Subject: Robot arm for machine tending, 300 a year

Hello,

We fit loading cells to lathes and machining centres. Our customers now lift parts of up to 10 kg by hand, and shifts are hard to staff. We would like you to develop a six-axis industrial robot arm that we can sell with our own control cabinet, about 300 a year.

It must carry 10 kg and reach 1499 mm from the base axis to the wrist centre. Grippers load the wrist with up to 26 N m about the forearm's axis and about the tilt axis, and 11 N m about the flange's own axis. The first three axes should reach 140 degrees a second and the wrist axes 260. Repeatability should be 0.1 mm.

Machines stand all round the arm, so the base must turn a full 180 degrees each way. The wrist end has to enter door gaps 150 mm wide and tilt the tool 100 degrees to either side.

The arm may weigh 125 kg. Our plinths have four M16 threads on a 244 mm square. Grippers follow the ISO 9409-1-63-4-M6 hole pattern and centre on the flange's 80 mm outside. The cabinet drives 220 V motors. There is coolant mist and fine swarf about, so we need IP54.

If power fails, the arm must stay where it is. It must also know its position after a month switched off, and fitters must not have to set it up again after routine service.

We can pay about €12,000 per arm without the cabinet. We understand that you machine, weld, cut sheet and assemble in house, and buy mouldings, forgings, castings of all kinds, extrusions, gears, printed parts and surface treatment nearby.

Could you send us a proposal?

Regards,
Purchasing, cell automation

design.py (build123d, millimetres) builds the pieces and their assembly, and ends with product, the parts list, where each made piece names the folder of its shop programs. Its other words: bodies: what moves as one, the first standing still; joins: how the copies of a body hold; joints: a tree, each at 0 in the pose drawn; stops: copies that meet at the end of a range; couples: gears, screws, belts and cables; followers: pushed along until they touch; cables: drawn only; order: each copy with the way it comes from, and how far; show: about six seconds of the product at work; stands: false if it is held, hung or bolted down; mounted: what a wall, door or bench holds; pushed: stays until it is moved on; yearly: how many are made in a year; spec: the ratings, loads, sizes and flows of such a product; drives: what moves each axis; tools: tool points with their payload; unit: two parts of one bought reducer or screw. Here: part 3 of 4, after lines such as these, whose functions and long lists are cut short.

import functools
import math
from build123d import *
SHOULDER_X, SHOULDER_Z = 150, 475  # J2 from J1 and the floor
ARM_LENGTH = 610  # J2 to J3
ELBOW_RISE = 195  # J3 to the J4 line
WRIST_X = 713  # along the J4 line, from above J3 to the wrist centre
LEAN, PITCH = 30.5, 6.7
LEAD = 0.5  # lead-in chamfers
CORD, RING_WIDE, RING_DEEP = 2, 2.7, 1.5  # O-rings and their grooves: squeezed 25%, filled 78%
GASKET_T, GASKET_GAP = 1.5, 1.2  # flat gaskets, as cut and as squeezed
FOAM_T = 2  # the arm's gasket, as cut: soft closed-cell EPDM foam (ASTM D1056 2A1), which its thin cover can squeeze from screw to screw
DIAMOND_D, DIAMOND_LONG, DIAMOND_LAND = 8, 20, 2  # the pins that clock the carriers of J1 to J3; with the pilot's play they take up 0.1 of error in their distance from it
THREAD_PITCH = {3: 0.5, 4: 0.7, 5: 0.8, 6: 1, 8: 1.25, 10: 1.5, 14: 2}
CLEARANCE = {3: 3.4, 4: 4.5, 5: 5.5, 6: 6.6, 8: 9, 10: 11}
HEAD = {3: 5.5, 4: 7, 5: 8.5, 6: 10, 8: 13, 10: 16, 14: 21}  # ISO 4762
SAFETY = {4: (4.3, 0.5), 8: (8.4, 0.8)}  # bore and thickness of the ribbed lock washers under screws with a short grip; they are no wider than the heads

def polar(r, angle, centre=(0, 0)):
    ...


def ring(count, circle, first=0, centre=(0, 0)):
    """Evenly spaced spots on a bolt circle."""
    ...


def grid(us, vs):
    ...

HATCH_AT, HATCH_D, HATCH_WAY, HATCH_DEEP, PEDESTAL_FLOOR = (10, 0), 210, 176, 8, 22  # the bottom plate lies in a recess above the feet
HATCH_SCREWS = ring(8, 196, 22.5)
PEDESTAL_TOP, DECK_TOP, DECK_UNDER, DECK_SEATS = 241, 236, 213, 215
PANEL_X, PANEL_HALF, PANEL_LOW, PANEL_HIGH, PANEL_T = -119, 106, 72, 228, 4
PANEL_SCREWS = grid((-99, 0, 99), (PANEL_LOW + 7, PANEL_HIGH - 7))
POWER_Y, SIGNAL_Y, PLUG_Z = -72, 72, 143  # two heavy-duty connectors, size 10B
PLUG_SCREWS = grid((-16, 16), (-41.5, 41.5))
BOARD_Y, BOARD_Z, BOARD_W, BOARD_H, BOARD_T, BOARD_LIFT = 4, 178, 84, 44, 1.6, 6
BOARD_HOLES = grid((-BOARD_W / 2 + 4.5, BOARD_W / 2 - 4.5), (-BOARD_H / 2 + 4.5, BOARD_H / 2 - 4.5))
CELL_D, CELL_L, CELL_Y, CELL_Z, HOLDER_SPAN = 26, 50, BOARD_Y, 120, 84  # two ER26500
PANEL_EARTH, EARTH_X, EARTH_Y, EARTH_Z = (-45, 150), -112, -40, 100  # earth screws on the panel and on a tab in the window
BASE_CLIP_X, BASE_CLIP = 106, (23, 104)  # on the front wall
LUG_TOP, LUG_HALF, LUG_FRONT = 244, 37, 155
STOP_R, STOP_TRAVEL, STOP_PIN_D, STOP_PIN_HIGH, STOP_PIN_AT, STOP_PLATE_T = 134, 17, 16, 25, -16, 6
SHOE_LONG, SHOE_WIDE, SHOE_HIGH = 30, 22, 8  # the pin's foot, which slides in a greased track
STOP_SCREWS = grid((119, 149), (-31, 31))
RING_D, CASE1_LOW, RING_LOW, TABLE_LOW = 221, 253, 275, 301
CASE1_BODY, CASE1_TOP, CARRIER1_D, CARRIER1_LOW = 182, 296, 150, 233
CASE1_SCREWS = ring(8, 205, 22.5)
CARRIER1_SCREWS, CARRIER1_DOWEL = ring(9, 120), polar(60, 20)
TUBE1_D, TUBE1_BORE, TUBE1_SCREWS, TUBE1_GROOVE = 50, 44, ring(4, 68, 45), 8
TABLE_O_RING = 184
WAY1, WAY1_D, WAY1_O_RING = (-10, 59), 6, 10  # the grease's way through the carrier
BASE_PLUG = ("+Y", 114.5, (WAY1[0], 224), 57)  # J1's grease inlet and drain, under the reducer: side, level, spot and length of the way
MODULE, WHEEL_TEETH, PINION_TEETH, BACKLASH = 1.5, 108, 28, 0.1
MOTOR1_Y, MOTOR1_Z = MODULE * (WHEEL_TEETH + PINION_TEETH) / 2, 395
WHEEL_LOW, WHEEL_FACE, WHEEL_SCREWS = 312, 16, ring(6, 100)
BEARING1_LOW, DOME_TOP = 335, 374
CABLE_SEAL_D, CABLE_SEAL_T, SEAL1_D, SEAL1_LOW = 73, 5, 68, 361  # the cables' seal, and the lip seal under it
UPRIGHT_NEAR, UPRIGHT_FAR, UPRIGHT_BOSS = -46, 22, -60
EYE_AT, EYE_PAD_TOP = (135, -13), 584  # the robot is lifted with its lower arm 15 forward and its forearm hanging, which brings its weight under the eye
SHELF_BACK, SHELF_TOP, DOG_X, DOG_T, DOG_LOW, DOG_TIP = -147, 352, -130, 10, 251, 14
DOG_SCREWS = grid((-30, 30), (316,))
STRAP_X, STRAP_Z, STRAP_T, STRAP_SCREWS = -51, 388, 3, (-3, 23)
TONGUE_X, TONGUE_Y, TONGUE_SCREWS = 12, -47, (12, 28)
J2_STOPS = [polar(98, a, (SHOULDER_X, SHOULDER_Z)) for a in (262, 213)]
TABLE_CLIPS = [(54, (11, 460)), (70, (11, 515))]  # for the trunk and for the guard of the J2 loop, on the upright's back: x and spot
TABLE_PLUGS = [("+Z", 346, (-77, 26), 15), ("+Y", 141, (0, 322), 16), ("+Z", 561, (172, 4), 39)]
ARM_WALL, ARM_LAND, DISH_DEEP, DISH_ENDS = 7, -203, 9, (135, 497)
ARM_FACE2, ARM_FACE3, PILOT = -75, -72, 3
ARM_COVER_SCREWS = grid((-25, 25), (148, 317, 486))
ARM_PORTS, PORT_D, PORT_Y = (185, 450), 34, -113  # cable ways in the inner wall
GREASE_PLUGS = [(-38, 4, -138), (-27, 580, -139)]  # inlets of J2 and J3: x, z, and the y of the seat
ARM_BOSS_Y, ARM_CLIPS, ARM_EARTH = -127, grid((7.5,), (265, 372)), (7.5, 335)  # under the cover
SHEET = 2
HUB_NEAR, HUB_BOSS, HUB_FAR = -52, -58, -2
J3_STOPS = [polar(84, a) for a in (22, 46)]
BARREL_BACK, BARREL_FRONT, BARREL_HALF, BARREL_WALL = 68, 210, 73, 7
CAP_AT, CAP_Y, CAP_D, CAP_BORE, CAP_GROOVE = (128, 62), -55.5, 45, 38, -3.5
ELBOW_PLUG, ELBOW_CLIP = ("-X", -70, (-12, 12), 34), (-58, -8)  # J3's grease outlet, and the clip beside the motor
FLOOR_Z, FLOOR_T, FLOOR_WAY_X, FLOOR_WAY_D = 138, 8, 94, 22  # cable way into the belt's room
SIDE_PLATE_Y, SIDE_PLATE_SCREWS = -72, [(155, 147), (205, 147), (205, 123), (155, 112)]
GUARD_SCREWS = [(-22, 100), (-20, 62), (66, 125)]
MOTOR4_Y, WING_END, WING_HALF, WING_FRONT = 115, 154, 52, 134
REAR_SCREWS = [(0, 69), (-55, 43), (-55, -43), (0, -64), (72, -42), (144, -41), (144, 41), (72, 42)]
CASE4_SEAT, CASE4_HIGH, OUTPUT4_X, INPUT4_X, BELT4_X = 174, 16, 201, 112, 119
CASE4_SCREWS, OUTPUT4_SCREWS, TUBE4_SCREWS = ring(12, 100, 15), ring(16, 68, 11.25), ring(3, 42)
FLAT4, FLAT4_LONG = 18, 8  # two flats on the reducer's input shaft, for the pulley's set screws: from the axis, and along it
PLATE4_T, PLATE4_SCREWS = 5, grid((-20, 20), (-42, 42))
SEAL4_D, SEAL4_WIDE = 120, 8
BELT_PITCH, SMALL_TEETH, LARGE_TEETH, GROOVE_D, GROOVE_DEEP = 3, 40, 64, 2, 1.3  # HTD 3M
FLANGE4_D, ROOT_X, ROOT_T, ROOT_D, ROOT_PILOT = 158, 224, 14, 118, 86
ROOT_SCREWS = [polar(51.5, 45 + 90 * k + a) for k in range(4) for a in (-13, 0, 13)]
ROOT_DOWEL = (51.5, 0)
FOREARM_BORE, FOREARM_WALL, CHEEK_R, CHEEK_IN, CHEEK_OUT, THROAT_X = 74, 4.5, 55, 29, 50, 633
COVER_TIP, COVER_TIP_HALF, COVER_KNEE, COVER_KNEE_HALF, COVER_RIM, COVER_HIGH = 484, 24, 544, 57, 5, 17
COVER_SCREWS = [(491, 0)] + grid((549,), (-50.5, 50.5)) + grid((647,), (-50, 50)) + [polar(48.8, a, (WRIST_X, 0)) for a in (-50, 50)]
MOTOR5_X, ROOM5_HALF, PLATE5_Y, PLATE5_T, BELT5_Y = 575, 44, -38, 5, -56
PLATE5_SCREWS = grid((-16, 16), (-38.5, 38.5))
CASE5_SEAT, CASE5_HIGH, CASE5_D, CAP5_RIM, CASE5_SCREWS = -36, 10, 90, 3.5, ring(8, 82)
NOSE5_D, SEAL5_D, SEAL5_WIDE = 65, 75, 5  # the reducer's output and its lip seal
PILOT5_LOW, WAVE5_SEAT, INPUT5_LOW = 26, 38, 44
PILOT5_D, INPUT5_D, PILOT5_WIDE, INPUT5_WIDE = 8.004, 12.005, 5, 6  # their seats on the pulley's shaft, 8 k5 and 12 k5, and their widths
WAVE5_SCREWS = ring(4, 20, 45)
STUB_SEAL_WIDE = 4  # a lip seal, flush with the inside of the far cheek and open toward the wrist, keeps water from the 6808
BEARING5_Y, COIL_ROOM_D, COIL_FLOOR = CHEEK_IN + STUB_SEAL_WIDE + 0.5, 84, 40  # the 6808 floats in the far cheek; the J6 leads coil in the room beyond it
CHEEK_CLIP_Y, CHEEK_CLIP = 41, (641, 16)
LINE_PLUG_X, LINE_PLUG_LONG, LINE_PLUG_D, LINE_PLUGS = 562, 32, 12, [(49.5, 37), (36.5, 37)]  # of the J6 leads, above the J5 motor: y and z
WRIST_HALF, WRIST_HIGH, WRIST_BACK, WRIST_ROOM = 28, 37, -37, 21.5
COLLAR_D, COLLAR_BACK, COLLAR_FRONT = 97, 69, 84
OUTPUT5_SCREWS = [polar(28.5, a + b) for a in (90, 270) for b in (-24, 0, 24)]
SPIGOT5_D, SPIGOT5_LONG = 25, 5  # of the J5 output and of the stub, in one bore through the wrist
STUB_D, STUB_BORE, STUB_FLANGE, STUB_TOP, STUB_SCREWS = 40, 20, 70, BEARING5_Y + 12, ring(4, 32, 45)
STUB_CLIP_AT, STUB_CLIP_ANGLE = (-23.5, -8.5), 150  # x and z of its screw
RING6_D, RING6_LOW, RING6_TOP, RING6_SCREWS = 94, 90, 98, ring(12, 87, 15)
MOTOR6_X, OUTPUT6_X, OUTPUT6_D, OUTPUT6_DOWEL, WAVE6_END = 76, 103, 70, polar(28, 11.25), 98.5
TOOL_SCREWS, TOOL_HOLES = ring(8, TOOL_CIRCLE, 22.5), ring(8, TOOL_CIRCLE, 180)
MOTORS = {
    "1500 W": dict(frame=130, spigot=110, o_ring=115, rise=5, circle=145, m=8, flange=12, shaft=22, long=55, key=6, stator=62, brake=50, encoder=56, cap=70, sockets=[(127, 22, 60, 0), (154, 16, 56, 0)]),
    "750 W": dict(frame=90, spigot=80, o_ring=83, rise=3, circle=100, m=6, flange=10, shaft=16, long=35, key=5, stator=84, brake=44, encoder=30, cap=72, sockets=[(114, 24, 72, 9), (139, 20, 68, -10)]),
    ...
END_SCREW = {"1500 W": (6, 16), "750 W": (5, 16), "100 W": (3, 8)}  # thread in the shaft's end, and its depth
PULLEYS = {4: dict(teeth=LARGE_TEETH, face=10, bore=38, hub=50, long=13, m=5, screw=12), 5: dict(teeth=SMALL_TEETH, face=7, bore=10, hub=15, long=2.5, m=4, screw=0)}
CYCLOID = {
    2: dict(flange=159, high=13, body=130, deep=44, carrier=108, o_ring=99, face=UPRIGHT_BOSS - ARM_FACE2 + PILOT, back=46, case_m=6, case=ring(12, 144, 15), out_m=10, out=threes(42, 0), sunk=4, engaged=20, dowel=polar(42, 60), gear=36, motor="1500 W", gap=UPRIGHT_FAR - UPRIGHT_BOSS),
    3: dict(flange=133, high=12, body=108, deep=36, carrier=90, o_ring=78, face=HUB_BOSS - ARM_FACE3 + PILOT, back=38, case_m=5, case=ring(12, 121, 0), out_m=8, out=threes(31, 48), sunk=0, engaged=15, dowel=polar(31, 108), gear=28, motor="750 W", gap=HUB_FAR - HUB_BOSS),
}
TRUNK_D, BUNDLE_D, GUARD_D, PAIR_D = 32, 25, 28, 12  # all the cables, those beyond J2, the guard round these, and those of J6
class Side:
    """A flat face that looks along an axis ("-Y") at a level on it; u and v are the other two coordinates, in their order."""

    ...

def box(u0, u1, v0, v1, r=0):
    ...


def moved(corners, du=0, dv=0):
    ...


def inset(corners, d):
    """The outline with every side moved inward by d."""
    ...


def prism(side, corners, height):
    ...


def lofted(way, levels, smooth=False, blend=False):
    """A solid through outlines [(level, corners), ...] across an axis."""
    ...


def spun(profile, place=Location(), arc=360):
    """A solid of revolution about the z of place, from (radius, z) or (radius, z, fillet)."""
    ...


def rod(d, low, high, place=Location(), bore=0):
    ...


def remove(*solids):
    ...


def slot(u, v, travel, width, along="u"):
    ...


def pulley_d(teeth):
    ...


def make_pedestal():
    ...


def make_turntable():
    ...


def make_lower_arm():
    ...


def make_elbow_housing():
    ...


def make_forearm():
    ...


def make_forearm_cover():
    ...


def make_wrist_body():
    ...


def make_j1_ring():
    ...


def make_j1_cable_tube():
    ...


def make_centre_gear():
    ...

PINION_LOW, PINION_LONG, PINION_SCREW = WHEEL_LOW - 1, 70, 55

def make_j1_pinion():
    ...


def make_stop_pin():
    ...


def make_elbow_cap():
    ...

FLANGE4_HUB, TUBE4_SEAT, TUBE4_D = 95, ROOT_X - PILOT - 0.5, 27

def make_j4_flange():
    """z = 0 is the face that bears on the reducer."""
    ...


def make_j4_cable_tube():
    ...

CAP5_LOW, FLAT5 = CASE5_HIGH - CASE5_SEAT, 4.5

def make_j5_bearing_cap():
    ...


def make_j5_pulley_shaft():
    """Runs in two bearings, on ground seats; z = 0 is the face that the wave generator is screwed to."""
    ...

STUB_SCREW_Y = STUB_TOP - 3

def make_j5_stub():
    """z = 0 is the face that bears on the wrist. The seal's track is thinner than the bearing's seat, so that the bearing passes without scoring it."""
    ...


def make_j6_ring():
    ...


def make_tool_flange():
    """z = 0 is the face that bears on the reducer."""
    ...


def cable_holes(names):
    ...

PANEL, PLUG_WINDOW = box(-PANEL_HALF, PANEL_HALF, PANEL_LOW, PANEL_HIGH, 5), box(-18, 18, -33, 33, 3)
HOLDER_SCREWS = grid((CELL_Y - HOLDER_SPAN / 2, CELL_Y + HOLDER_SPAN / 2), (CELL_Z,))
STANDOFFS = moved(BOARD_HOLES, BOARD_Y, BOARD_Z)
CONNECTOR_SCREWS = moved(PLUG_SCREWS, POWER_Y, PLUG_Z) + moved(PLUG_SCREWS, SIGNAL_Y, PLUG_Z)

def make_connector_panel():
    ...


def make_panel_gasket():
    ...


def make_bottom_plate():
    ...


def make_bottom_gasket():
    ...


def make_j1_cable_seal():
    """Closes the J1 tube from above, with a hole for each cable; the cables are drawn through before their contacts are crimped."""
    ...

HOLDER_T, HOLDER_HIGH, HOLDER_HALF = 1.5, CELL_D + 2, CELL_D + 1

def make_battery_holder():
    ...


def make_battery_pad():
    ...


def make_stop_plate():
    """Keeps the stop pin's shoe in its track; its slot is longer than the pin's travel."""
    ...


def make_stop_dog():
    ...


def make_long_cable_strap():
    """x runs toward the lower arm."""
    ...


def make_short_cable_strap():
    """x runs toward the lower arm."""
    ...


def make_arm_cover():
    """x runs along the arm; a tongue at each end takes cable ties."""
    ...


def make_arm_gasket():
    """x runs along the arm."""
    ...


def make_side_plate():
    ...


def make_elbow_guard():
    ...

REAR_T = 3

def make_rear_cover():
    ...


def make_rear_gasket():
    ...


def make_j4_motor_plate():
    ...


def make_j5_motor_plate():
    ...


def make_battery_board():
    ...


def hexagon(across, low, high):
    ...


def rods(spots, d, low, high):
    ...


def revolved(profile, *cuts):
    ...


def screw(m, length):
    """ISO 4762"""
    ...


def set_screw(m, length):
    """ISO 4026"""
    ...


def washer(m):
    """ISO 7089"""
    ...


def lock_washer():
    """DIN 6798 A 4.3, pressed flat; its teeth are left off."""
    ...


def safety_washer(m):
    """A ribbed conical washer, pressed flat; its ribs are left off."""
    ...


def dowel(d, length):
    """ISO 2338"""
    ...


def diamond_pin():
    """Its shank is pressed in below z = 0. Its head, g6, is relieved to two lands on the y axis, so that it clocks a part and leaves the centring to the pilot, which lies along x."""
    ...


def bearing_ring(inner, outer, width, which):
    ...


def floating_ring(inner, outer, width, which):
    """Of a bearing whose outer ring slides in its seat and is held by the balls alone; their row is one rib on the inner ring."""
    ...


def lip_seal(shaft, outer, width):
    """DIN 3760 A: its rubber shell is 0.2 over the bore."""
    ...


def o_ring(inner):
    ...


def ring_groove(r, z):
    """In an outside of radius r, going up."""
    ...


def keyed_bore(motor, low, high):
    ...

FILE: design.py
@functools.cache
def servo(name):
    """Stator, brake, encoder and rotor of a servo motor; its flange face is z = 0 and its shaft points to +z."""
    s = MOTORS[name]
    half, shaft, bore_d = s["frame"] / 2, s["shaft"], s["frame"] * 0.5
    z1, z2, z3 = -s["stator"], -s["stator"] - s["brake"], -s["stator"] - s["brake"] - s["encoder"]
    screws, corner = ring(4, s["circle"], 45), half * 0.2
    square = [(u, v, 1) for u, v in ((half, corner - half), (half, half - corner), (half - corner, half), (corner - half, half), (-half, half - corner), (-half, corner - half), (corner - half, -half), (half - corner, -half))]
    flutes = lambda low, high: [rod(HEAD[s["m"]] + 1.5, low, high, Pos(u, v, 0)) for u, v in screws] + [
        Rot(0, 0, 45 + 90 * k) * prism(Side("+Z", low), box(s["circle"] / 2, s["frame"], -half, half), high - low) for k in range(4)]

    def sockets(low, high):
        found = [plug for plug in s["sockets"] if low < -plug[0] < high]
        return [spun([(0, half * 0.4), (d / 2, half * 0.4), (d / 2, reach), (d * 0.36, reach), (d * 0.36, reach - 0.5), (0, reach - 0.5)], Side("+X").at(y, -z)) for z, d, reach, y in found]

    finned = s["frame"] == 130
    fins = [(*polar(r, 7.5 * k + a), 0) for k in range(48) for r, a in ((half - 0.2, -2.5), (half - 0.2, 2.5), (half - 2.5, 2.8), (half - 2.5, 4.7))]
    grooves = lambda low, high, deep: [Rot(0, 0, 45 + 90 * k) * prism(Side("+Z", low), box(half - deep, half + 5, -15, 15), high - low) for k in range(4)]
    with BuildPart() as stator:
        add([prism(Side("+Z", -s["flange"]), square, s["flange"]), rod(s["frame"] - 1, z1, -s["flange"]) if finned else prism(Side("+Z", z1), square, -z1 - s["flange"])])
        add(spun([(0, 0), (s["spigot"] / 2, 0), (s["spigot"] / 2, s["rise"] - LEAD), (s["spigot"] / 2 - LEAD, s["rise"]), (0, s["rise"])]))
        remove(*(grooves(z1, -s["flange"], 11) if finned else flutes(z1, -s["flange"])), rod(bore_d, z1, -s["flange"]), rod(shaft + 0.1, -s["flange"], s["rise"]), *rods(screws, CLEARANCE[s["m"]], -s["flange"], 0))
    with BuildPart() as brake:
        if finned:
            add([rod(s["frame"] - 1, z1 - 10, z1), prism(Side("+Z", z2), fins, s["brake"] - 10)])
            remove(*grooves(z2, z1, 5), *grooves(z1 - 10, z1, 11))
        else:
            add(prism(Side("+Z", z2), inset(square, 0.4), s["brake"]))
            remove(*flutes(z2, z1))
            add(sockets(z2, z1))
        remove(rod(shaft + 0.1, z2, z1), rod(bore_d + 1, z1 - s["brake"] * 0.45, z1 - s["brake"] * 0.3))
    with BuildPart() as encoder:
        add([spun([(0, z3), (s["cap"] / 2, z3, 2), (s["cap"] / 2, z2), (0, z2)]), *sockets(z3, z2)])
        remove(rod(bore_d * 0.8, z2 - s["encoder"] * 0.5, z2))
    with BuildPart() as rotor:
        add([rod(shaft, z2 - s["encoder"] * 0.3, s["long"]), rod(bore_d - 1, z1 + 1, -s["flange"] - 1)])  # shaft and magnets
        add([rod(bore_d, z1 - s["brake"] * 0.42, z1 - s["brake"] * 0.33), rod(bore_d * 0.7, z2 - s["encoder"] * 0.3 - 1, z2 - s["encoder"] * 0.3)])  # brake disc, code disc
        add(prism(Side("+X", 0), slot(0, (s["long"] + s["rise"] + 3) / 2, (s["long"] - s["rise"] - 7 - s["key"]) / 2, s["key"] - 0.02, "v"), shaft / 2 + s["key"] * 0.4))
        if name in END_SCREW:
            remove(rod(END_SCREW[name][0], s["long"] - END_SCREW[name][1], s["long"]))
    return stator.part, brake.part, encoder.part, rotor.part


GEAR_END = {2: -4, 3: -3}


@functools.cache
def cycloid(joint):
    """Case, carrier and input gear of the reducer of J2 or J3; the case's seat is z = 0, the arm lies toward +z."""
    u = CYCLOID[joint]
    motor, body, inner, m = MOTORS[u["motor"]], u["body"] / 2, u["carrier"] / 2, u["case_m"]
    case = revolved([(inner + 0.2, -u["deep"]), (body - 1, -u["deep"]), (body, 1 - u["deep"]), *ring_groove(body, -8), (body, 0), (u["flange"] / 2, 0), (u["flange"] / 2, u["high"]), (inner + 0.2, u["high"])],
                    *rods(u["case"], CLEARANCE[m], 0, 6.5), *rods(u["case"], HEAD[m] + 1, 6.5, u["high"]))
    carrier = revolved([(u["gear"] / 2 + 0.5, -u["back"]), (inner, -u["back"]), (inner, u["face"] - LEAD), (inner - LEAD, u["face"]), (u["gear"] / 2 + 0.5, u["face"])],
                       *rods(u["out"], CLEARANCE[u["out_m"]], -u["back"], u["face"]), *rods(u["out"], HEAD[u["out_m"]] + 1, -u["back"] - 1, u["sunk"] - u["back"]),
                       *rods([u["dowel"]], DIAMOND_D + 0.04, u["face"] - 12, u["face"]))
    low, end = motor["rise"] + 2 - u["gap"], CLEARANCE[END_SCREW[u["motor"]][0]] / 2
    gear = revolved([(end, low), (u["gear"] / 2, low), (u["gear"] / 2, GEAR_END[joint] - 1), (u["gear"] / 2 - 1, GEAR_END[joint]), (end, GEAR_END[joint])], *keyed_bore(motor, low, motor["long"] - u["gap"]))
    return case, carrier, gear

@functools.cache
def j1_reducer():
    """Case, carrier and input sleeve, at their heights above the floor."""
    body, inner = CASE1_BODY / 2, CARRIER1_D / 2
    case = revolved([(inner + 0.2, CASE1_LOW - 10), (95, CASE1_LOW - 10), (95, CASE1_LOW), (RING_D / 2, CASE1_LOW), (RING_D / 2, RING_LOW), (body, RING_LOW), *ring_groove(body, RING_LOW + 10),
                     (body, CASE1_TOP - 1), (body - 1, CASE1_TOP), (inner + 0.2, CASE1_TOP)], *rods(CASE1_SCREWS, CLEARANCE[8], CASE1_LOW, RING_LOW))
    carrier = revolved([(TUBE1_D / 2 + 0.02, CARRIER1_LOW), (inner - LEAD, CARRIER1_LOW), (inner, CARRIER1_LOW + LEAD), (inner, CASE1_TOP - 1), (35.2, CASE1_TOP - 1), (35.2, CARRIER1_LOW + 16), (TUBE1_D / 2 + 0.02, CARRIER1_LOW + 16)],
                       *rods(CARRIER1_SCREWS, 10, CARRIER1_LOW, CARRIER1_LOW + 24), *rods(TUBE1_SCREWS, 5, CARRIER1_LOW, CARRIER1_LOW + 10), *rods([CARRIER1_DOWEL], DIAMOND_D + 0.04, CARRIER1_LOW, CARRIER1_LOW + 12),
                       *rods([WAY1], WAY1_D, CARRIER1_LOW, CASE1_TOP))
    sleeve = revolved([(27, CARRIER1_LOW + 17), (35, CARRIER1_LOW + 17), (35, WHEEL_LOW - 12), (56, WHEEL_LOW - 12), (56, WHEEL_LOW), (35, WHEEL_LOW), (35, WHEEL_LOW + PILOT), (27, WHEEL_LOW + PILOT)],
                      *rods(WHEEL_SCREWS, 5, WHEEL_LOW - 12, WHEEL_LOW))
    return case, carrier, sleeve


@functools.cache
def j4_reducer():
    """Circular spline with the bearing's outer ring, flexspline with the output, and hollow wave generator; the seat is z = 0."""
    face, back = OUTPUT4_X - CASE4_SEAT, INPUT4_X - CASE4_SEAT
    case = revolved([(19.2, -22), (35, -22), (35, -14), (43.5, -14), (44, -13.5), *ring_groove(44, -5), (44, 0), (55, 0), (55, CASE4_HIGH), (43.2, CASE4_HIGH), (43.2, 4), (31.2, 4), (31.2, -16), (19.2, -16)],
                    *rods(CASE4_SCREWS, CLEARANCE[5], 0, CASE4_HIGH))
    output = revolved([(30, -14), (31, -14), (31, 4.5), (43, 4.5), (43, face - LEAD), (43 - LEAD, face), (19.2, face), (19.2, 12), (30, 12)], *rods(OUTPUT4_SCREWS, 4, face - 12, face))
    screws = BELT4_X + PULLEYS[4]["screw"] - CASE4_SEAT
    flats = [prism(Side(way, FLAT4), box(-10, 10, screws - FLAT4_LONG / 2, screws + FLAT4_LONG / 2), 2) for way in ("+X", "+Y")]
    wave = revolved([(14.5, back), (19, back), (19, -13), (29.8, -13), (29.8, -1), (19, -1), (19, face - 2), (14.5, face - 2)], *flats)
    return case, output, wave


@functools.cache
def j5_reducer():
    """The same three parts, flat type; z runs from the wrist centre toward the near cheek."""
    seat, face = -CASE5_SEAT, WRIST_HALF
    case = revolved([(35.2, seat), (CASE5_D / 2 - LEAD, seat), (CASE5_D / 2, seat + LEAD), (CASE5_D / 2, CAP5_LOW), (35.2, CAP5_LOW)], *rods(CASE5_SCREWS, CLEARANCE[3], seat, CAP5_LOW))
    tip, nose, floor = face - SPIGOT5_LONG, NOSE5_D / 2, PILOT5_LOW + 5
    output = revolved([(0, tip), (SPIGOT5_D / 2 - LEAD, tip), (SPIGOT5_D / 2 + 0.01, tip + LEAD), (SPIGOT5_D / 2 + 0.01, face), (nose - 1, face), (nose, face + 1), (nose, seat + 0.5), (35, seat + 0.5), (35, CAP5_LOW - 1),
                       (24.2, CAP5_LOW - 1), (24.2, floor), (8.4, floor), (8.01, floor - 0.4), (8.01, PILOT5_LOW - 0.1), (6.5, PILOT5_LOW - 0.1), (6.5, PILOT5_LOW - 1), (0, PILOT5_LOW - 1)],
                      *rods(OUTPUT5_SCREWS, CLEARANCE[4], face, face + 9), *rods(OUTPUT5_SCREWS, 7.6, face + 9, CAP5_LOW))
    wave = revolved([(5, WAVE5_SEAT - 3), (14, WAVE5_SEAT - 3), (14, WAVE5_SEAT - 5), (24, WAVE5_SEAT - 5), (24, WAVE5_SEAT + 5), (14, WAVE5_SEAT + 5), (14, WAVE5_SEAT), (5, WAVE5_SEAT)],
                    *rods(WAVE5_SCREWS, CLEARANCE[3], WAVE5_SEAT - 3, WAVE5_SEAT))
    return case, output, wave


@functools.cache
def j6_reducer():
    """The same three parts, with a flange for the motor; z runs from the wrist centre to the tool."""
    motor, out, floor, race = MOTORS["100 W"], OUTPUT6_D / 2, MOTOR6_X + 6, RING6_LOW - 3
    case = revolved([(15.02, MOTOR6_X), (32.5, MOTOR6_X), (33, MOTOR6_X + LEAD), (33, COLLAR_FRONT), (RING6_D / 2, COLLAR_FRONT), (RING6_D / 2, RING6_LOW), (out + 0.2, RING6_LOW), (out + 0.2, race),
                     (26.2, race), (26.2, floor), (15.02, floor)], *rods(RING6_SCREWS, CLEARANCE[3], COLLAR_FRONT, RING6_LOW), *rods(ring(4, motor["circle"], 45), 3, MOTOR6_X, floor))
    output = revolved([(25, floor + 0.5), (26, floor + 0.5), (26, race + 0.5), (out, race + 0.5), (out, OUTPUT6_X - LEAD), (out - LEAD, OUTPUT6_X), (5, OUTPUT6_X), (5, OUTPUT6_X - 4), (25, OUTPUT6_X - 4)],
                      *rods(TOOL_SCREWS, 3, OUTPUT6_X - 10, OUTPUT6_X), *rods([OUTPUT6_DOWEL], 3.03, OUTPUT6_X - 6, OUTPUT6_X))
    wave = revolved([(1.7, floor + 1), (24.8, floor + 1), (24.8, floor + 13), (7, floor + 13), (7, WAVE6_END - 1), (4, WAVE6_END), (1.7, WAVE6_END)], *keyed_bore(motor, floor, MOTOR6_X + motor["long"]))
    return case, output, wave


PULLEY_SCREW = 10


def belt_grooves(teeth, low, high):
    """The rounding of the tooth tips is left off."""
    return rods(ring(teeth, pulley_d(teeth) - 2 * GROOVE_DEEP + GROOVE_D), GROOVE_D, low, high)


def input_pulley(joint):
    """A plain stock pulley with two set screws; z = 0 is the middle of the belt."""
    p = PULLEYS[joint]
    tip, half, inner, hub = pulley_d(p["teeth"]) / 2, p["face"] / 2, p["bore"] / 2 + 0.01, p["hub"] / 2
    return revolved([(inner, -half), (tip, -half), (tip, half), (hub, half), (hub, half + p["long"]), (inner, half + p["long"])],
                    *belt_grooves(p["teeth"], -half, half), *[rod(p["m"], 0, tip + 1, Side(way).at(0, p["screw"])) for way in ("+X", "+Y")])


def motor_pulley(middle, face):
    """A flanged stock pulley on a shaft of 14; z runs from the motor's flange."""
    tip, low, high = pulley_d(SMALL_TEETH) / 2, middle - face / 2, middle + face / 2
    return revolved([(0, 6), (14, 6), (14, low - 0.8), (22, low - 0.8), (22, low), (tip, low), (tip, high), (22, high), (22, high + 0.8), (0, high + 0.8)],
                    *belt_grooves(SMALL_TEETH, low, high), *keyed_bore(MOTORS["400 W"], 6, high + 1), rod(4, 0, 15, Side("+X").at(0, PULLEY_SCREW)))


def belt(teeth_a, teeth_b, span, width):
    """Round a pulley at the origin and one at x = span; its teeth are left off."""
    def loop(extra):
        a, b = pulley_d(teeth_a) / 2 + extra, pulley_d(teeth_b) / 2 + extra
        angle = math.degrees(math.acos((a - b) / span))
        ends = [(Vector(*polar(a, s * angle)), Vector(*polar(b, s * angle, (span, 0)))) for s in (1, -1)]
        return Wire([Edge.make_three_point_arc(ends[0][0], (-a, 0), ends[1][0]), Edge.make_line(*ends[1]), Edge.make_three_point_arc(ends[1][1], (span + b, 0), ends[0][1]), Edge.make_line(*ends[0][::-1])])
    with BuildPart() as part:
        extrude(Face(loop(1.3), [loop(0)]), width / 2, both=True)
    return part.part


PLUG_FLANGE = box(-21.5, 21.5, -46.5, 46.5, 4)


@functools.cache
def connector_gasket():
    with BuildPart() as part:
        add(prism(Side("+Z"), PLUG_FLANGE, GASKET_T))
        remove(prism(Side("+Z"), PLUG_WINDOW, GASKET_T), *rods(PLUG_SCREWS, CLEARANCE[4], 0, GASKET_T))
    return part.part


@functools.cache
def connector():
    """Bulkhead housing with its insert, hood and one lever of a size 10B connector; z points away from the panel."""
    pins = lambda z: [rod(7, -25, 25, Side("+X").at(y, z)) for y in (-12.5, 12.5)]
    with BuildPart() as housing:
        add([prism(Side("+Z"), PLUG_FLANGE, 4), prism(Side("+Z"), box(-21, 21, -36.5, 36.5, 5), 27), prism(Side("+Z", -18), box(-17, 17, -32, 32, 3), 18), *pins(17)])
        remove(*rods(PLUG_SCREWS, CLEARANCE[4], 0, 4))
    with BuildPart() as hood:
        add([lofted("+Z", [(27, box(-21, 21, -36.5, 36.5, 5)), (62, box(-21, 21, -33, 33, 5)), (102, box(-21, 21, -23, 23, 5))]), *pins(38)])
        remove(*[prism(Side(way, x), [(-22, 66, 2), (22, 66, 2), (16, 95, 2), (-16, 95, 2)], 2) for way, x in (("+X", 20), ("-X", -20))], rod(25, 90, 102))
    with BuildPart() as lever:
        cheek = [(7, 11, 4), (22, 11, 8), (30, 29, 3), (47, 29, 2), (47, 38, 2), (30, 39, 3), (21, 45, 6), (12.5, 45, 0), (12.5, 41.5, 0), (16, 41.5, 0), (16, 34, 0), (20, 29, 3), (16, 23, 2), (7, 23, 4)]
        add([prism(Side("+X", x), cheek, 2.5) for x in (-24, 21.5)])
        add([prism(Side("+X", -24), box(44, 47, 29, 38), 48), prism(Side("+X", -18), [(45, 35, 0), (45, 32, 0), (60, 27, 1), (60, 30, 1)], 36)])
        remove(*pins(17))
    return housing.part, hood.part, lever.part


def eye_bolt():
    """M8, to the sizes of DIN 580"""
    with BuildPart() as part:
        add(spun([(0, -13), (4, -13), (4, 0), (10, 0), (10, 3), (6, 7), (0, 7)]))
        add(Side("+X").at(0, 18.5) * Solid.make_torus(14, 4))
    return part.part


@functools.cache
def grease_plug():
    return revolved([(0, -8), (5, -8), (5, 0), (6.2, 0), (6.2, 2), (5.7, 2.5), (0, 2.5)], hexagon(5, -2.5, 2.5))


@functools.cache
def grommet(bore_d, hole, wall, tight=0.1):
    """Slit, so that it goes round cables that have their plugs; z = 0 is the wall's outer face."""
    inner, r, neck = bore_d / 2, hole / 2, hole / 2 + tight
    return spun([(inner, -wall - 3, 0.5), (r - 0.5, -wall - 3), (neck + 0.7, -wall - 1), (neck + 0.7, -wall - 0.2), (neck, -wall - 0.2), (neck, 0), (r + 4, 0), (r + 4, 2, 1), (inner, 2, 1)])


def sealing_grommet():
    """The same with a hole for each cable of the wrist; the wall squeezes it onto them."""
    with BuildPart() as part:
        add([grommet(8, FLOOR_WAY_D, FLOOR_T, tight=0.7), rod(12, -FLOOR_T - 3, 2)])
        remove(*[rod(d, -FLOOR_T - 3, 2, Pos(u, v, 0)) for u, v, d in cable_holes((5, 6))])
    return part.part


@functools.cache
def line_plug():
    """A keyed plug in its cable socket."""
    r, long = LINE_PLUG_D / 2, LINE_PLUG_LONG
    return spun([(0, 0), (r - 2, 0), (r - 1, 6), (r - 1, 11), (r, 11, 0.4), (r, long - 11, 0.4), (r - 1, long - 11), (r - 1, long - 6), (r - 2, long), (0, long)])


def plug_clip():
    """Open below; its pad sticks to the roof of the J5 motor's room."""
    (y1, z), (y2, _) = LINE_PLUGS
    with BuildPart() as part:
        add([*rods(LINE_PLUGS, LINE_PLUG_D + 1.8, -4, 4), prism(Side("+Z", -4), box(y2 + 1, y1, z + 4, ROOM5_HALF), 8)])
        remove(*rods(LINE_PLUGS, LINE_PLUG_D, -4, 4), prism(Side("+Z", -4), box(y2 - 10, y1 + 10, z - 10, z - 3), 8))
    return part.part


CLIP_TAB, LUG_T, LUG_LONG, LOCK_T = 1.6, 0.8, 14, 0.5


def clip_eye(d):
    """Where a clip's cables pass, from its screw."""
    return Pos(-d / 2 - (7 if d > 25 else 6), 0, d / 2 + 2)


@functools.cache
def clip(d, m):
    """DIN 3016, rubber lined; the cables run along y."""
    half, eye = 1.5 * (m - 1), clip_eye(d) * Rot(90, 0, 0)
    with BuildPart() as part:
        add([rod(d + 4, -half, half, eye), prism(Side("+Z"), box(eye.position.X, m, -half, half), CLIP_TAB)])
        remove(rod(d, -half, half, eye), rod(m + 0.3, 0, CLIP_TAB))
    return part.part


@functools.cache
def earth_lug():
    """DIN 46234 4-2.5; the wire comes from +y."""
    with BuildPart() as part:
        add([rod(8, 0, LUG_T), prism(Side("+Z"), box(-1.5, 1.5, 0, 8), LUG_T), rod(4.4, 7, LUG_LONG, Side("+Y").at(0, 2.3))])
        remove(rod(4.3, 0, LUG_T))
    return part.part


@functools.cache
def standoff():
    return rod(4.2, 0, PANEL_T + BOARD_LIFT, bore=3)


@functools.cache
def cell():
    return spun([(0, 0), (CELL_D / 2, 0, 1), (CELL_D / 2, CELL_L, 1), (0, CELL_L)])


ARM = Pos(SHOULDER_X, 0, SHOULDER_Z) * Rot(0, -LEAN, 0)
ELBOW = Pos((ARM * Pos(0, 0, ARM_LENGTH)).position) * Rot(0, -PITCH, 0)
FOREARM = ELBOW * Pos(0, 0, ELBOW_RISE)
WRIST = FOREARM * Pos(WRIST_X, 0, 0)
WORLD, FLIP = Location(), Rot(0, 180, 0)
PANEL_OUT, PANEL_IN = PANEL_X - GASKET_GAP - PANEL_T, PANEL_X - GASKET_GAP
PLUG_X = PANEL_OUT - GASKET_GAP
POWER_PLUG, SIGNAL_PLUG = Side("-X", PLUG_X).spots(grid((POWER_Y, SIGNAL_Y), (PLUG_Z,)))
HATCH_UNDER = HATCH_DEEP - GASKET_GAP - SHEET
BOARD = Side("+X", PANEL_IN + BOARD_LIFT).at(BOARD_Y, BOARD_Z)
HOLDER = Side("-X", PANEL_IN + HOLDER_HIGH + HOLDER_T).at(CELL_Y, CELL_Z)
MESH = 180 / PINION_TEETH  # turns a gap of the pinion to the wheel's tooth
PINION = Pos(0, MOTOR1_Y, PINION_LOW) * Rot(0, 0, 180 - MESH)
REDUCER2 = Side("-Y", UPRIGHT_BOSS).at(SHOULDER_X, SHOULDER_Z)
REDUCER3 = ELBOW * Side("-Y", HUB_BOSS).at()
CARRIER2, CARRIER3 = ARM * Side("-Y", UPRIGHT_BOSS).at(), ARM * Side("-Y", HUB_BOSS).at(0, ARM_LENGTH)
PLATE4, PLATE5 = FOREARM * Side("+X", WING_FRONT).at(MOTOR4_Y), FOREARM * Side("-Y", PLATE5_Y).at(MOTOR5_X)
MOTOR = {  # z along the shaft, x toward the sockets
    1: Pos(0, MOTOR1_Y, MOTOR1_Z) * FLIP,
    2: Side("-Y", UPRIGHT_FAR).at(SHOULDER_X, SHOULDER_Z) * Rot(0, 0, 180),
    3: ELBOW * Side("-Y", HUB_FAR).at(),
    4: PLATE4 * Pos(0, 0, PLATE4_T) * FLIP * Rot(0, 0, -90),
    5: PLATE5 * Rot(0, 0, 180),
    6: WRIST * Side("+X", MOTOR6_X).at(),
}
MOTOR_OF = {1: "1500 W", 2: "1500 W", 3: "750 W", 4: "400 W", 5: "200 W", 6: "100 W"}
SOCKET_TURN = {2: (-45, -45), 6: (90, -90)}  # J2's sockets look up and back, past the J1 motor; J6's outlets lie in the lead ways
SOCKETS = {joint: [place * Rot(0, 0, a) for a in SOCKET_TURN.get(joint, (0, 0))] for joint, place in MOTOR.items()}  # power, encoder
PULLEY = {4: FOREARM * Side("+X", BELT4_X).at(), 5: WRIST * Side("+Y", BELT5_Y).at()}
SUNK = Pos(0, 0, RING_DEEP / 2)  # from a flange's face to the middle of the O-ring under it
CABLE_SEAL, FLOOR_GROMMET = Pos(0, 0, DOME_TOP - CABLE_SEAL_T), ELBOW * Pos(FLOOR_WAY_X, 0, FLOOR_Z) * Rot(0, 0, 75)
TRUNK_CLIPS = [Side("-X", x).at(*spot) for x, spot in ((BASE_CLIP_X, BASE_CLIP), TABLE_CLIPS[0])]
TABLE_GUARD_CLIP, ELBOW_GUARD_CLIP = Side("-X", TABLE_CLIPS[1][0]).at(*TABLE_CLIPS[1][1]), ELBOW * Side("+Y", HUB_FAR).at(*ELBOW_CLIP)
BUNDLE_CLIPS = [ARM * place for place in Side("-Y", ARM_BOSS_Y).spots(ARM_CLIPS)]
PAIR_CLIP = FOREARM * Side("+Y", CHEEK_CLIP_Y).at(*CHEEK_CLIP)
STUB_CLIP = WRIST * Side("+Y", STUB_TOP).at(*STUB_CLIP_AT) * Rot(0, 0, -STUB_CLIP_ANGLE)
EARTHS = [Side("+X", PANEL_IN).at(*PANEL_EARTH), Side("-X", EARTH_X).at(EARTH_Y, EARTH_Z) * Rot(0, 0, 90), ARM * Side("-Y", ARM_BOSS_Y).at(*ARM_EARTH) * Rot(0, 0, 180)]
GREASE_PORTS = [*[Side(way, level).at(*at) for way, level, at, _ in TABLE_PLUGS], *[ARM * Side("-Y", y).at(x, z) for x, z, y in GREASE_PLUGS],
                ELBOW * Side(*ELBOW_PLUG[:2]).at(*ELBOW_PLUG[2]), Side(*BASE_PLUG[:2]).at(*BASE_PLUG[2])]


def on4(x):
    return FOREARM * Side("+X", x).at()


def on5(y):
    return WRIST * Side("-Y" if y <= 0 else "+Y", y).at()


def on6(x):
    return WRIST * Side("+X", x).at()


def radial(spot, z):
    """A place whose x points away from the axis."""
    return Pos(*spot, z) * Rot(0, 0, math.degrees(math.atan2(spot[1], spot[0])))


def copies(frame, way, level, spots, part):
    """A copy of a part at each spot on a side of a frame."""
    return [frame * place * part for place in Side(way, level).spots(spots)]


def motor_screws(joint, length):
    s = MOTORS[MOTOR_OF[joint]]
    return copies(MOTOR[joint], "-Z", -s["flange"], ring(4, s["circle"], 45), screw(s["m"], length))


if __name__ == "__main__":
    assembly = Compound(children=[
        # base
        WORLD * make_pedestal(),  # Pedestal-1
        Side("+X", PANEL_X - (GASKET_GAP + GASKET_T) / 2).at() * make_panel_gasket(),  # Panel gasket-1
        Side("+X", PANEL_OUT).at() * make_connector_panel(),  # Connector panel-1
        *copies(WORLD, "-X", PANEL_OUT, PANEL_SCREWS, screw(5, 12)),  # Panel screw
        POWER_PLUG * connector()[0],  # Connector housing-1
        POWER_PLUG * connector()[1],  # Connector hood-1
        *[POWER_PLUG * Rot(0, 0, a) * connector()[2] for a in (0, 180)],  # Connector lever
        SIGNAL_PLUG * connector()[0],  # Signal housing-1
        SIGNAL_PLUG * connector()[1],  # Signal hood-1
        *[SIGNAL_PLUG * Rot(0, 0, a) * connector()[2] for a in (0, 180)],  # Signal lever
        *[place * Pos(0, 0, -(GASKET_GAP + GASKET_T) / 2) * connector_gasket() for place in (POWER_PLUG, SIGNAL_PLUG)],  # Connector gasket
        *copies(WORLD, "-X", PLUG_X - 4, CONNECTOR_SCREWS, screw(4, 10)),  # Connector screw
        *copies(WORLD, "+X", PANEL_OUT, STANDOFFS, standoff()),  # Standoff
        BOARD * make_battery_board(),  # Battery board-1
        *copies(BOARD, "+Z", BOARD_T, BOARD_HOLES, screw(3, 8)),  # Board screw
        *[Pos(PANEL_IN + CELL_D / 2, CELL_Y + s * (CELL_D / 2 + 0.2), CELL_Z - CELL_L / 2) * cell() for s in (-1, 1)],  # Cell
        HOLDER * make_battery_holder(),  # Battery holder-1
        HOLDER * Pos(0, 0, HOLDER_T) * make_battery_pad(),  # Battery pad-1
        *copies(WORLD, "+X", PANEL_IN + HOLDER_T, HOLDER_SCREWS, safety_washer(4)),  # Holder lock washer
        *copies(WORLD, "+X", PANEL_IN + HOLDER_T + SAFETY[4][1], HOLDER_SCREWS, screw(4, 6)),  # Holder screw
        Pos(*HATCH_AT, HATCH_DEEP - (GASKET_GAP + GASKET_T) / 2) * make_bottom_gasket(),  # Bottom gasket-1
        Pos(*HATCH_AT, HATCH_UNDER) * make_bottom_plate(),  # Bottom plate-1
        *copies(WORLD, "-Z", HATCH_UNDER, moved(HATCH_SCREWS, *HATCH_AT), screw(4, 10)),  # Bottom plate screw
        Pos(STOP_R, STOP_PIN_AT, LUG_TOP - SHOE_HIGH - 0.15) * make_stop_pin(),  # Stop pin-1
        Pos(STOP_R, 0, LUG_TOP) * make_stop_plate(),  # Stop plate-1
        *copies(WORLD, "+Z", LUG_TOP + STOP_PLATE_T, STOP_SCREWS, screw(5, 16)),  # Stop plate screw
        # J1
        WORLD * j1_reducer()[0],  # J1 reducer case-1
        WORLD * j1_reducer()[1],  # J1 reducer carrier-1
        WORLD * j1_reducer()[2],  # J1 reducer input-1
        Pos(0, 0, RING_LOW + 10) * o_ring(CASE1_BODY - 3),  # J1 O-ring-1
        radial(CARRIER1_DOWEL, CARRIER1_LOW) * diamond_pin(),  # J1 dowel-1
        Pos(*WAY1, CARRIER1_LOW) * FLIP * SUNK * o_ring(WAY1_O_RING),  # J1 grease O-ring-1
        *copies(WORLD, "-Z", DECK_SEATS, CARRIER1_SCREWS, screw(10, 40)),  # J1 carrier screw
        Pos(0, 0, CARRIER1_LOW) * make_j1_cable_tube(),  # J1 cable tube-1
        Pos(0, 0, CARRIER1_LOW + TUBE1_GROOVE) * o_ring(TUBE1_D - 3),  # J1 tube O-ring-1
        *copies(WORLD, "-Z", CARRIER1_LOW - 5, TUBE1_SCREWS, screw(5, 12)),  # J1 tube screw
        Pos(0, 0, RING_LOW) * make_j1_ring(),  # J1 ring-1
        Pos(0, 0, TABLE_LOW) * SUNK * o_ring(TABLE_O_RING),  # Table O-ring-1
        *copies(WORLD, "-Z", CASE1_LOW, CASE1_SCREWS, screw(8, 65)),  # J1 case screw
        Pos(0, 0, WHEEL_LOW) * make_centre_gear(),  # Centre gear-1
        *copies(WORLD, "+Z", WHEEL_LOW + WHEEL_FACE - 6, WHEEL_SCREWS, screw(5, 20)),  # Centre gear screw
        Pos(0, 0, BEARING1_LOW) * floating_ring(65, 85, 10, "inner"),  # J1 bearing inner-1
        Pos(0, 0, BEARING1_LOW) * floating_ring(65, 85, 10, "outer"),  # J1 bearing outer-1
        Pos(0, 0, SEAL1_LOW) * lip_seal(TUBE1_D, SEAL1_D, 8),  # J1 seal-1
        CABLE_SEAL * make_j1_cable_seal(),  # J1 cable seal-1
        PINION * make_j1_pinion(),  # J1 pinion-1
        PINION * Side("+X", 18.4).at(0, PINION_SCREW) * set_screw(5, 5),  # Pinion set screw-1
        MOTOR[1] * servo("1500 W")[0],  # J1 motor stator-1
        MOTOR[1] * servo("1500 W")[1],  # J1 motor brake-1
        MOTOR[1] * servo("1500 W")[2],  # J1 motor encoder-1
        MOTOR[1] * Rot(0, 0, MESH) * servo("1500 W")[3],  # J1 motor rotor-1
        *motor_screws(1, 25),  # J1 motor screw
        MOTOR[1] * SUNK * o_ring(MOTORS["1500 W"]["o_ring"]),  # J1 motor O-ring-1
        # turntable
        WORLD * make_turntable(),  # Turntable-1
        Side("+X", DOG_X - DOG_T).at() * make_stop_dog(),  # Stop dog-1
        *copies(WORLD, "-X", DOG_X - DOG_T, DOG_SCREWS, screw(8, 25)),  # Stop dog screw
        Pos(STRAP_X, 0, STRAP_Z) * Rot(0, 0, -90) * make_long_cable_strap(),  # Long cable strap-1
        *copies(WORLD, "+Z", STRAP_Z + STRAP_T, grid((STRAP_X,), STRAP_SCREWS), safety_washer(8)),  # Long strap lock washer
        *copies(WORLD, "+Z", STRAP_Z + STRAP_T + SAFETY[8][1], grid((STRAP_X,), STRAP_SCREWS), screw(8, 16)),  # Long strap screw
        Pos(TONGUE_X, TONGUE_Y, DOME_TOP) * Rot(0, 0, -90) * make_short_cable_strap(),  # Short cable strap-1
        *copies(WORLD, "+Z", DOME_TOP + STRAP_T, grid(TONGUE_SCREWS, (TONGUE_Y,)), screw(4, 10)),  # Short strap screw
        Pos(*EYE_AT, EYE_PAD_TOP) * eye_bolt(),  # Lifting eye-1
        *copies(WORLD, "-Y", UPRIGHT_NEAR - 1, J2_STOPS, screw(14, 20)),  # J2 stop screw
        # J2
        REDUCER2 * cycloid(2)[0],  # J2 reducer case-1
        CARRIER2 * cycloid(2)[1],  # J2 reducer carrier-1
        REDUCER2 * Rot(0, 0, 180) * cycloid(2)[2],  # J2 reducer input-1
        REDUCER2 * Pos(0, 0, GEAR_END[2]) * screw(6, 35),  # J2 input screw-1
        REDUCER2 * Pos(0, 0, -8) * o_ring(CYCLOID[2]["body"] - 3),  # J2 O-ring-1
        *copies(REDUCER2, "+Z", 6.5, CYCLOID[2]["case"], screw(6, 20)),  # J2 case screw
        *copies(CARRIER2, "-Z", CYCLOID[2]["sunk"] - CYCLOID[2]["back"], CYCLOID[2]["out"], screw(10, 80)),  # J2 carrier screw
        CARRIER2 * radial(CYCLOID[2]["dowel"], CYCLOID[2]["face"]) * FLIP * diamond_pin(),  # J2 dowel-1
        CARRIER2 * Pos(0, 0, CYCLOID[2]["face"]) * SUNK * o_ring(CYCLOID[2]["o_ring"]),  # J2 carrier O-ring-1
        MOTOR[2] * servo("1500 W")[0],  # J2 motor stator-1
        MOTOR[2] * servo("1500 W")[1],  # J2 motor brake-1
        SOCKETS[2][1] * servo("1500 W")[2],  # J2 motor encoder-1
        MOTOR[2] * servo("1500 W")[3],  # J2 motor rotor-1
        *motor_screws(2, 25),  # J2 motor screw
        MOTOR[2] * SUNK * o_ring(MOTORS["1500 W"]["o_ring"]),  # J2 motor O-ring-1
        # lower arm
        ARM * make_lower_arm(),  # Lower arm-1
        ARM * Side("-Y", ARM_LAND + (FOAM_T - GASKET_GAP) / 2).at() * Rot(0, 0, 90) * make_arm_gasket(),  # Arm gasket-1
        ARM * Side("-Y", ARM_LAND - GASKET_GAP).at() * Rot(0, 0, 90) * make_arm_cover(),  # Arm cover-1
        *copies(ARM, "-Y", ARM_LAND - GASKET_GAP - SHEET, ARM_COVER_SCREWS, safety_washer(4)),  # Arm cover lock washer
        *copies(ARM, "-Y", ARM_LAND - GASKET_GAP - SHEET - SAFETY[4][1], ARM_COVER_SCREWS, screw(4, 10)),  # Arm cover screw
        *copies(ARM, "+Y", PORT_Y, grid((0,), ARM_PORTS), grommet(GUARD_D, PORT_D, 6)),  # Arm grommet
        # J3
        REDUCER3 * cycloid(3)[0],  # J3 reducer case-1
        CARRIER3 * cycloid(3)[1],  # J3 reducer carrier-1
        REDUCER3 * cycloid(3)[2],  # J3 reducer input-1
        REDUCER3 * Pos(0, 0, GEAR_END[3]) * screw(5, 30),  # J3 input screw-1
        REDUCER3 * Pos(0, 0, -8) * o_ring(CYCLOID[3]["body"] - 3),  # J3 O-ring-1
        *copies(REDUCER3, "+Z", 6.5, CYCLOID[3]["case"], screw(5, 16)),  # J3 case screw
        *copies(CARRIER3, "-Z", -CYCLOID[3]["back"], CYCLOID[3]["out"], screw(8, 70)),  # J3 carrier screw
        CARRIER3 * radial(CYCLOID[3]["dowel"], CYCLOID[3]["face"]) * FLIP * diamond_pin(),  # J3 dowel-1
        CARRIER3 * Pos(0, 0, CYCLOID[3]["face"]) * SUNK * o_ring(CYCLOID[3]["o_ring"]),  # J3 carrier O-ring-1
        MOTOR[3] * servo("750 W")[0],  # J3 motor stator-1
        MOTOR[3] * servo("750 W")[1],  # J3 motor brake-1
        MOTOR[3] * servo("750 W")[2],  # J3 motor encoder-1
        MOTOR[3] * servo("750 W")[3],  # J3 motor rotor-1
        *motor_screws(3, 20),  # J3 motor screw
        MOTOR[3] * SUNK * o_ring(MOTORS["750 W"]["o_ring"]),  # J3 motor O-ring-1
        # elbow
        ELBOW * make_elbow_housing(),  # Elbow housing-1
        *copies(ELBOW, "-Y", HUB_BOSS, J3_STOPS, screw(14, 20)),  # J3 stop screw
        ELBOW * Side("-Y", CAP_Y).at(*CAP_AT) * make_elbow_cap(),  # Elbow cap-1
        ELBOW * Side("-Y", CAP_Y).at(*CAP_AT, CAP_GROOVE) * o_ring(CAP_BORE - 3),  # Cap O-ring-1
        FLOOR_GROMMET * sealing_grommet(),  # Elbow grommet-1
        ELBOW * Side("-Y", SIDE_PLATE_Y).at() * make_side_plate(),  # Side plate-1
        *copies(ELBOW, "-Y", SIDE_PLATE_Y - SHEET, SIDE_PLATE_SCREWS, screw(4, 8)),  # Side plate screw
        ELBOW * Side("+X", BARREL_FRONT).at() * make_elbow_guard(),  # Elbow guard-1
        *copies(ELBOW, "+X", BARREL_FRONT + SHEET, GUARD_SCREWS, screw(4, 8)),  # Guard screw

        on4(BARREL_BACK - (GASKET_GAP + GASKET_T) / 2) * make_rear_gasket(),  # Rear gasket-1
        on4(BARREL_BACK - GASKET_GAP - REAR_T) * make_rear_cover(),  # Rear cover-1
        *copies(FOREARM, "-X", BARREL_BACK - GASKET_GAP - REAR_T, REAR_SCREWS, screw(4, 12)),  # Rear cover screw
        # J4
        on4(CASE4_SEAT) * j4_reducer()[0],  # J4 reducer case-1
        on4(CASE4_SEAT) * j4_reducer()[1],  # J4 reducer output-1
        on4(CASE4_SEAT) * j4_reducer()[2],  # J4 wave generator-1
        on4(CASE4_SEAT - 5) * o_ring(85),  # J4 O-ring-1
        *copies(FOREARM, "+X", CASE4_SEAT + CASE4_HIGH, CASE4_SCREWS, screw(5, 25)),  # J4 case screw
        on4(BARREL_FRONT - SEAL4_WIDE) * lip_seal(FLANGE4_HUB, SEAL4_D, SEAL4_WIDE),  # J4 seal-1
        on4(OUTPUT4_X) * make_j4_flange(),  # J4 flange-1
        *copies(FOREARM, "+X", OUTPUT4_X + 10, OUTPUT4_SCREWS, screw(4, 20)),  # J4 output screw
        on4(TUBE4_SEAT) * make_j4_cable_tube(),  # J4 cable tube-1
        *copies(FOREARM, "+X", TUBE4_SEAT + 3, TUBE4_SCREWS, screw(3, 10)),  # J4 tube screw
        PULLEY[4] * input_pulley(4),  # J4 pulley-1
        *[PULLEY[4] * Side(way, FLAT4 + 8).at(0, PULLEYS[4]["screw"]) * set_screw(5, 8) for way in ("+X", "+Y")],  # J4 pulley set screw
        on4(BELT4_X) * belt(LARGE_TEETH, SMALL_TEETH, MOTOR4_Y, 9),  # J4 belt-1
        MOTOR[4] * motor_pulley(WING_FRONT + PLATE4_T - BELT4_X, 11),  # J4 motor pulley-1
        MOTOR[4] * Side("+X", 14).at(0, PULLEY_SCREW) * set_screw(4, 5),  # J4 motor set screw-1
        PLATE4 * make_j4_motor_plate(),  # J4 motor plate-1
        *copies(PLATE4, "+Z", PLATE4_T, PLATE4_SCREWS, washer(5)),  # J4 plate washer
        *copies(PLATE4, "+Z", PLATE4_T + 1, PLATE4_SCREWS, screw(5, 16)),  # J4 plate screw
        MOTOR[4] * servo("400 W")[0],  # J4 motor stator-1
        MOTOR[4] * servo("400 W")[1],  # J4 motor brake-1
        MOTOR[4] * servo("400 W")[2],  # J4 motor encoder-1
        MOTOR[4] * servo("400 W")[3],  # J4 motor rotor-1
        *motor_screws(4, 12),  # J4 motor screw
        # forearm
        FOREARM * make_forearm(),  # Forearm-1
        on4(ROOT_X - 8) * Pos(*ROOT_DOWEL, 0) * dowel(5, 16),  # Root dowel-1
        *copies(FOREARM, "+X", ROOT_X + ROOT_T, ROOT_SCREWS, screw(5, 25)),  # Root screw
        *[WRIST * Rot(a, 0, 0) * Pos(0, -CHEEK_OUT, 0) * make_forearm_cover() for a in (0, 180)],  # Forearm cover
        *copies(FOREARM, "-Y", -CHEEK_OUT - COVER_RIM, COVER_SCREWS, screw(4, 12)),  # Near cover screw
        *copies(FOREARM, "+Y", CHEEK_OUT + COVER_RIM, COVER_SCREWS, screw(4, 12)),  # Far cover screw
        # J5
        on5(0) * j5_reducer()[0],  # J5 reducer case-1
        on5(0) * j5_reducer()[1],  # J5 reducer output-1
        on5(0) * j5_reducer()[2],  # J5 wave generator-1
        *copies(on5(0), "-Z", WAVE5_SEAT - 3, WAVE5_SCREWS, screw(3, 8)),  # J5 wave screw
        WRIST * Side("+Y", CASE5_SEAT).at() * lip_seal(NOSE5_D, SEAL5_D, SEAL5_WIDE),  # J5 seal-1
        *copies(WRIST, "-Y", -WRIST_HALF - 9, OUTPUT5_SCREWS, screw(4, 16)),  # J5 output screw
        on5(-CAP5_LOW) * make_j5_bearing_cap(),  # J5 bearing cap-1
        *copies(WRIST, "-Y", -CAP5_LOW - CAP5_RIM, CASE5_SCREWS, screw(3, 20)),  # J5 case screw
        on5(-INPUT5_LOW) * bearing_ring(12, 24, INPUT5_WIDE, "inner"),  # J5 input bearing inner-1
        on5(-INPUT5_LOW) * bearing_ring(12, 24, INPUT5_WIDE, "outer"),  # J5 input bearing outer-1
        on5(-PILOT5_LOW) * bearing_ring(8, 16, PILOT5_WIDE, "inner"),  # J5 pilot bearing inner-1
        on5(-PILOT5_LOW) * bearing_ring(8, 16, PILOT5_WIDE, "outer"),  # J5 pilot bearing outer-1
        on5(-WAVE5_SEAT) * make_j5_pulley_shaft(),  # J5 pulley shaft-1
        PULLEY[5] * input_pulley(5),  # J5 pulley-1
        *[PULLEY[5] * Side(way, FLAT5 + 10).at() * set_screw(4, 10) for way in ("+X", "+Y")],  # J5 pulley set screw
        FOREARM * Side("-Y", BELT5_Y).at(MOTOR5_X) * belt(SMALL_TEETH, SMALL_TEETH, WRIST_X - MOTOR5_X, 6),  # J5 belt-1
        MOTOR[5] * motor_pulley(PLATE5_Y - BELT5_Y, PULLEYS[5]["face"]),  # J5 motor pulley-1
        MOTOR[5] * Side("+X", 14).at(0, PULLEY_SCREW) * set_screw(4, 5),  # J5 motor set screw-1
        PLATE5 * make_j5_motor_plate(),  # J5 motor plate-1
        *copies(PLATE5, "+Z", PLATE5_T, PLATE5_SCREWS, washer(4)),  # J5 plate washer
        *copies(PLATE5, "+Z", PLATE5_T + 0.8, PLATE5_SCREWS, screw(4, 12)),  # J5 plate screw
        MOTOR[5] * servo("200 W")[0],  # J5 motor stator-1
        MOTOR[5] * servo("200 W")[1],  # J5 motor brake-1
        MOTOR[5] * servo("200 W")[2],  # J5 motor encoder-1
        MOTOR[5] * servo("200 W")[3],  # J5 motor rotor-1
        *motor_screws(5, 12),  # J5 motor screw
        on5(WRIST_HALF) * make_j5_stub(),  # J5 stub-1
        *copies(WRIST, "+Y", STUB_SCREW_Y, STUB_SCREWS, screw(3, 20)),  # Stub screw
        on5(CHEEK_IN) * lip_seal(STUB_D, 52, STUB_SEAL_WIDE),  # J5 stub seal-1
        on5(BEARING5_Y) * floating_ring(40, 52, 7, "inner"),  # J5 stub bearing inner-1
        on5(BEARING5_Y) * floating_ring(40, 52, 7, "outer"),  # J5 stub bearing outer-1
        # wrist and J6
        WRIST * make_wrist_body(),  # Wrist body-1
        on6(0) * j6_reducer()[0],  # J6 reducer case-1
        on6(0) * j6_reducer()[1],  # J6 reducer output-1
        on6(0) * j6_reducer()[2],  # J6 wave generator-1
        on6(WAVE6_END) * screw(3, 8),  # J6 input screw-1
        MOTOR[6] * servo("100 W")[0],  # J6 motor stator-1
        SOCKETS[6][0] * servo("100 W")[1],  # J6 motor brake-1
        SOCKETS[6][1] * servo("100 W")[2],  # J6 motor encoder-1
        MOTOR[6] * servo("100 W")[3],  # J6 motor rotor-1
        *motor_screws(6, 10),  # J6 motor screw
        FOREARM * Side("+X", LINE_PLUG_X).at(*LINE_PLUGS[0]) * line_plug(),  # J6 line plug-1
        FOREARM * Side("+X", LINE_PLUG_X).at(*LINE_PLUGS[1]) * line_plug(),  # J6 encoder plug-1
        on4(LINE_PLUG_X + LINE_PLUG_LONG / 2) * plug_clip(),  # Plug clip-1
        on6(RING6_LOW) * make_j6_ring(),  # J6 ring-1
        on6(RING6_TOP - 5) * lip_seal(OUTPUT6_D, 80, 5),  # J6 seal-1
        *copies(WRIST, "+X", RING6_TOP, RING6_SCREWS, screw(3, 20)),  # J6 ring screw
        on6(OUTPUT6_X) * make_tool_flange(),  # Tool flange-1
        on6(OUTPUT6_X - 5) * Pos(*OUTPUT6_DOWEL, 0) * dowel(3, 10),  # Flange dowel-1
        *copies(WRIST, "+X", OUTPUT6_X + 8, TOOL_SCREWS, screw(3, 16)),  # Tool flange screw
        # grease, earth and cable clips
        *[place * grease_plug() for place in GREASE_PORTS],  # Grease plug
        *[place * earth_lug() for place in EARTHS],  # Earth lug
        *[place * Pos(0, 0, LUG_T) * washer(4) for place in EARTHS],  # Earth washer
        *[place * Pos(0, 0, LUG_T + 0.8) * lock_washer() for place in EARTHS],  # Earth lock washer
        *[place * Pos(0, 0, LUG_T + 0.8 + LOCK_T) * screw(4, 10) for place in EARTHS],  # Earth screw
        *[place * clip(TRUNK_D, 5) for place in TRUNK_CLIPS],  # Trunk clip
        TABLE_GUARD_CLIP * clip(GUARD_D, 5),  # Table guard clip-1
        *[place * Pos(0, 0, CLIP_TAB) * screw(5, 10) for place in (*TRUNK_CLIPS, TABLE_GUARD_CLIP)],  # Trunk clip screw
        *[place * clip(BUNDLE_D, 4) for place in BUNDLE_CLIPS],  # Bundle clip
        ELBOW_GUARD_CLIP * clip(GUARD_D, 4),  # Elbow guard clip-1
        *[place * clip(PAIR_D, 4) for place in (PAIR_CLIP, STUB_CLIP)],  # Cheek clip
        *[place * Pos(0, 0, CLIP_TAB) * screw(4, 8) for place in (*BUNDLE_CLIPS, ELBOW_GUARD_CLIP, PAIR_CLIP)],  # Clip screw
        STUB_CLIP * Pos(0, 0, CLIP_TAB) * screw(4, 6),  # Stub clip screw-1
    ])


# ================================================================ the product
GREY, BLACK, BLACKENED, ZINC = "#d4d5d7 paint", "#2a2a2a paint", "blackened steel", "zinc steel"
PIECES, BODIES, COUNT = {}, {}, {}


def listed(name, body, count, entry):
    """body names what all copies move with, or is a list with a name for each."""
    PIECES[name], COUNT[name] = entry, count
    for copy, carrier in zip(every(name), body if isinstance(body, list) else [body] * count):
        BODIES.setdefault(carrier, []).append(copy)


def every(*names):
    return [f"{name}-{k + 1}" for name in names for k in range(COUNT[name])]


def made(name, body, material, finish, count=1):
    listed(name, body, count, dict(folder=name.lower().replace(" ", "_"), material=material, finish=finish))


def bought(name, body, sold_as, count=1, **more):
    listed(name, body, count, dict(bought=sold_as, **more))


def screws(name, body, size, count):
    bought(name, body, "ISO4762 " + size, count, finish=BLACKENED)


def sealing_ring(name, body, inner):
    bought(name, body, f"ORING {inner}x{CORD}")


def carrier_pin(name, body):
    bought(name, body, f"diamond locating pin {DIAMOND_D} x {DIAMOND_LONG}, hardened, shank m6, head g6 with lands of {DIAMOND_LAND}", finish="steel", material="steel", grams=6)


def safety_washers(name, body, m, count):
    inner, t = SAFETY[m]
    bought(name, body, f"ribbed lock washer for M{m} cap screws, {inner} x {HEAD[m]} x {t}", count, finish=BLACKENED, material="spring steel", grams={4: 0.1, 8: 0.5}[m])


def tapped(spots, m, start, end):
    return [{"male": False, "d": m, "pitch": THREAD_PITCH[m], "from": [u, v, start], "to": [u, v, end]} for u, v in spots]
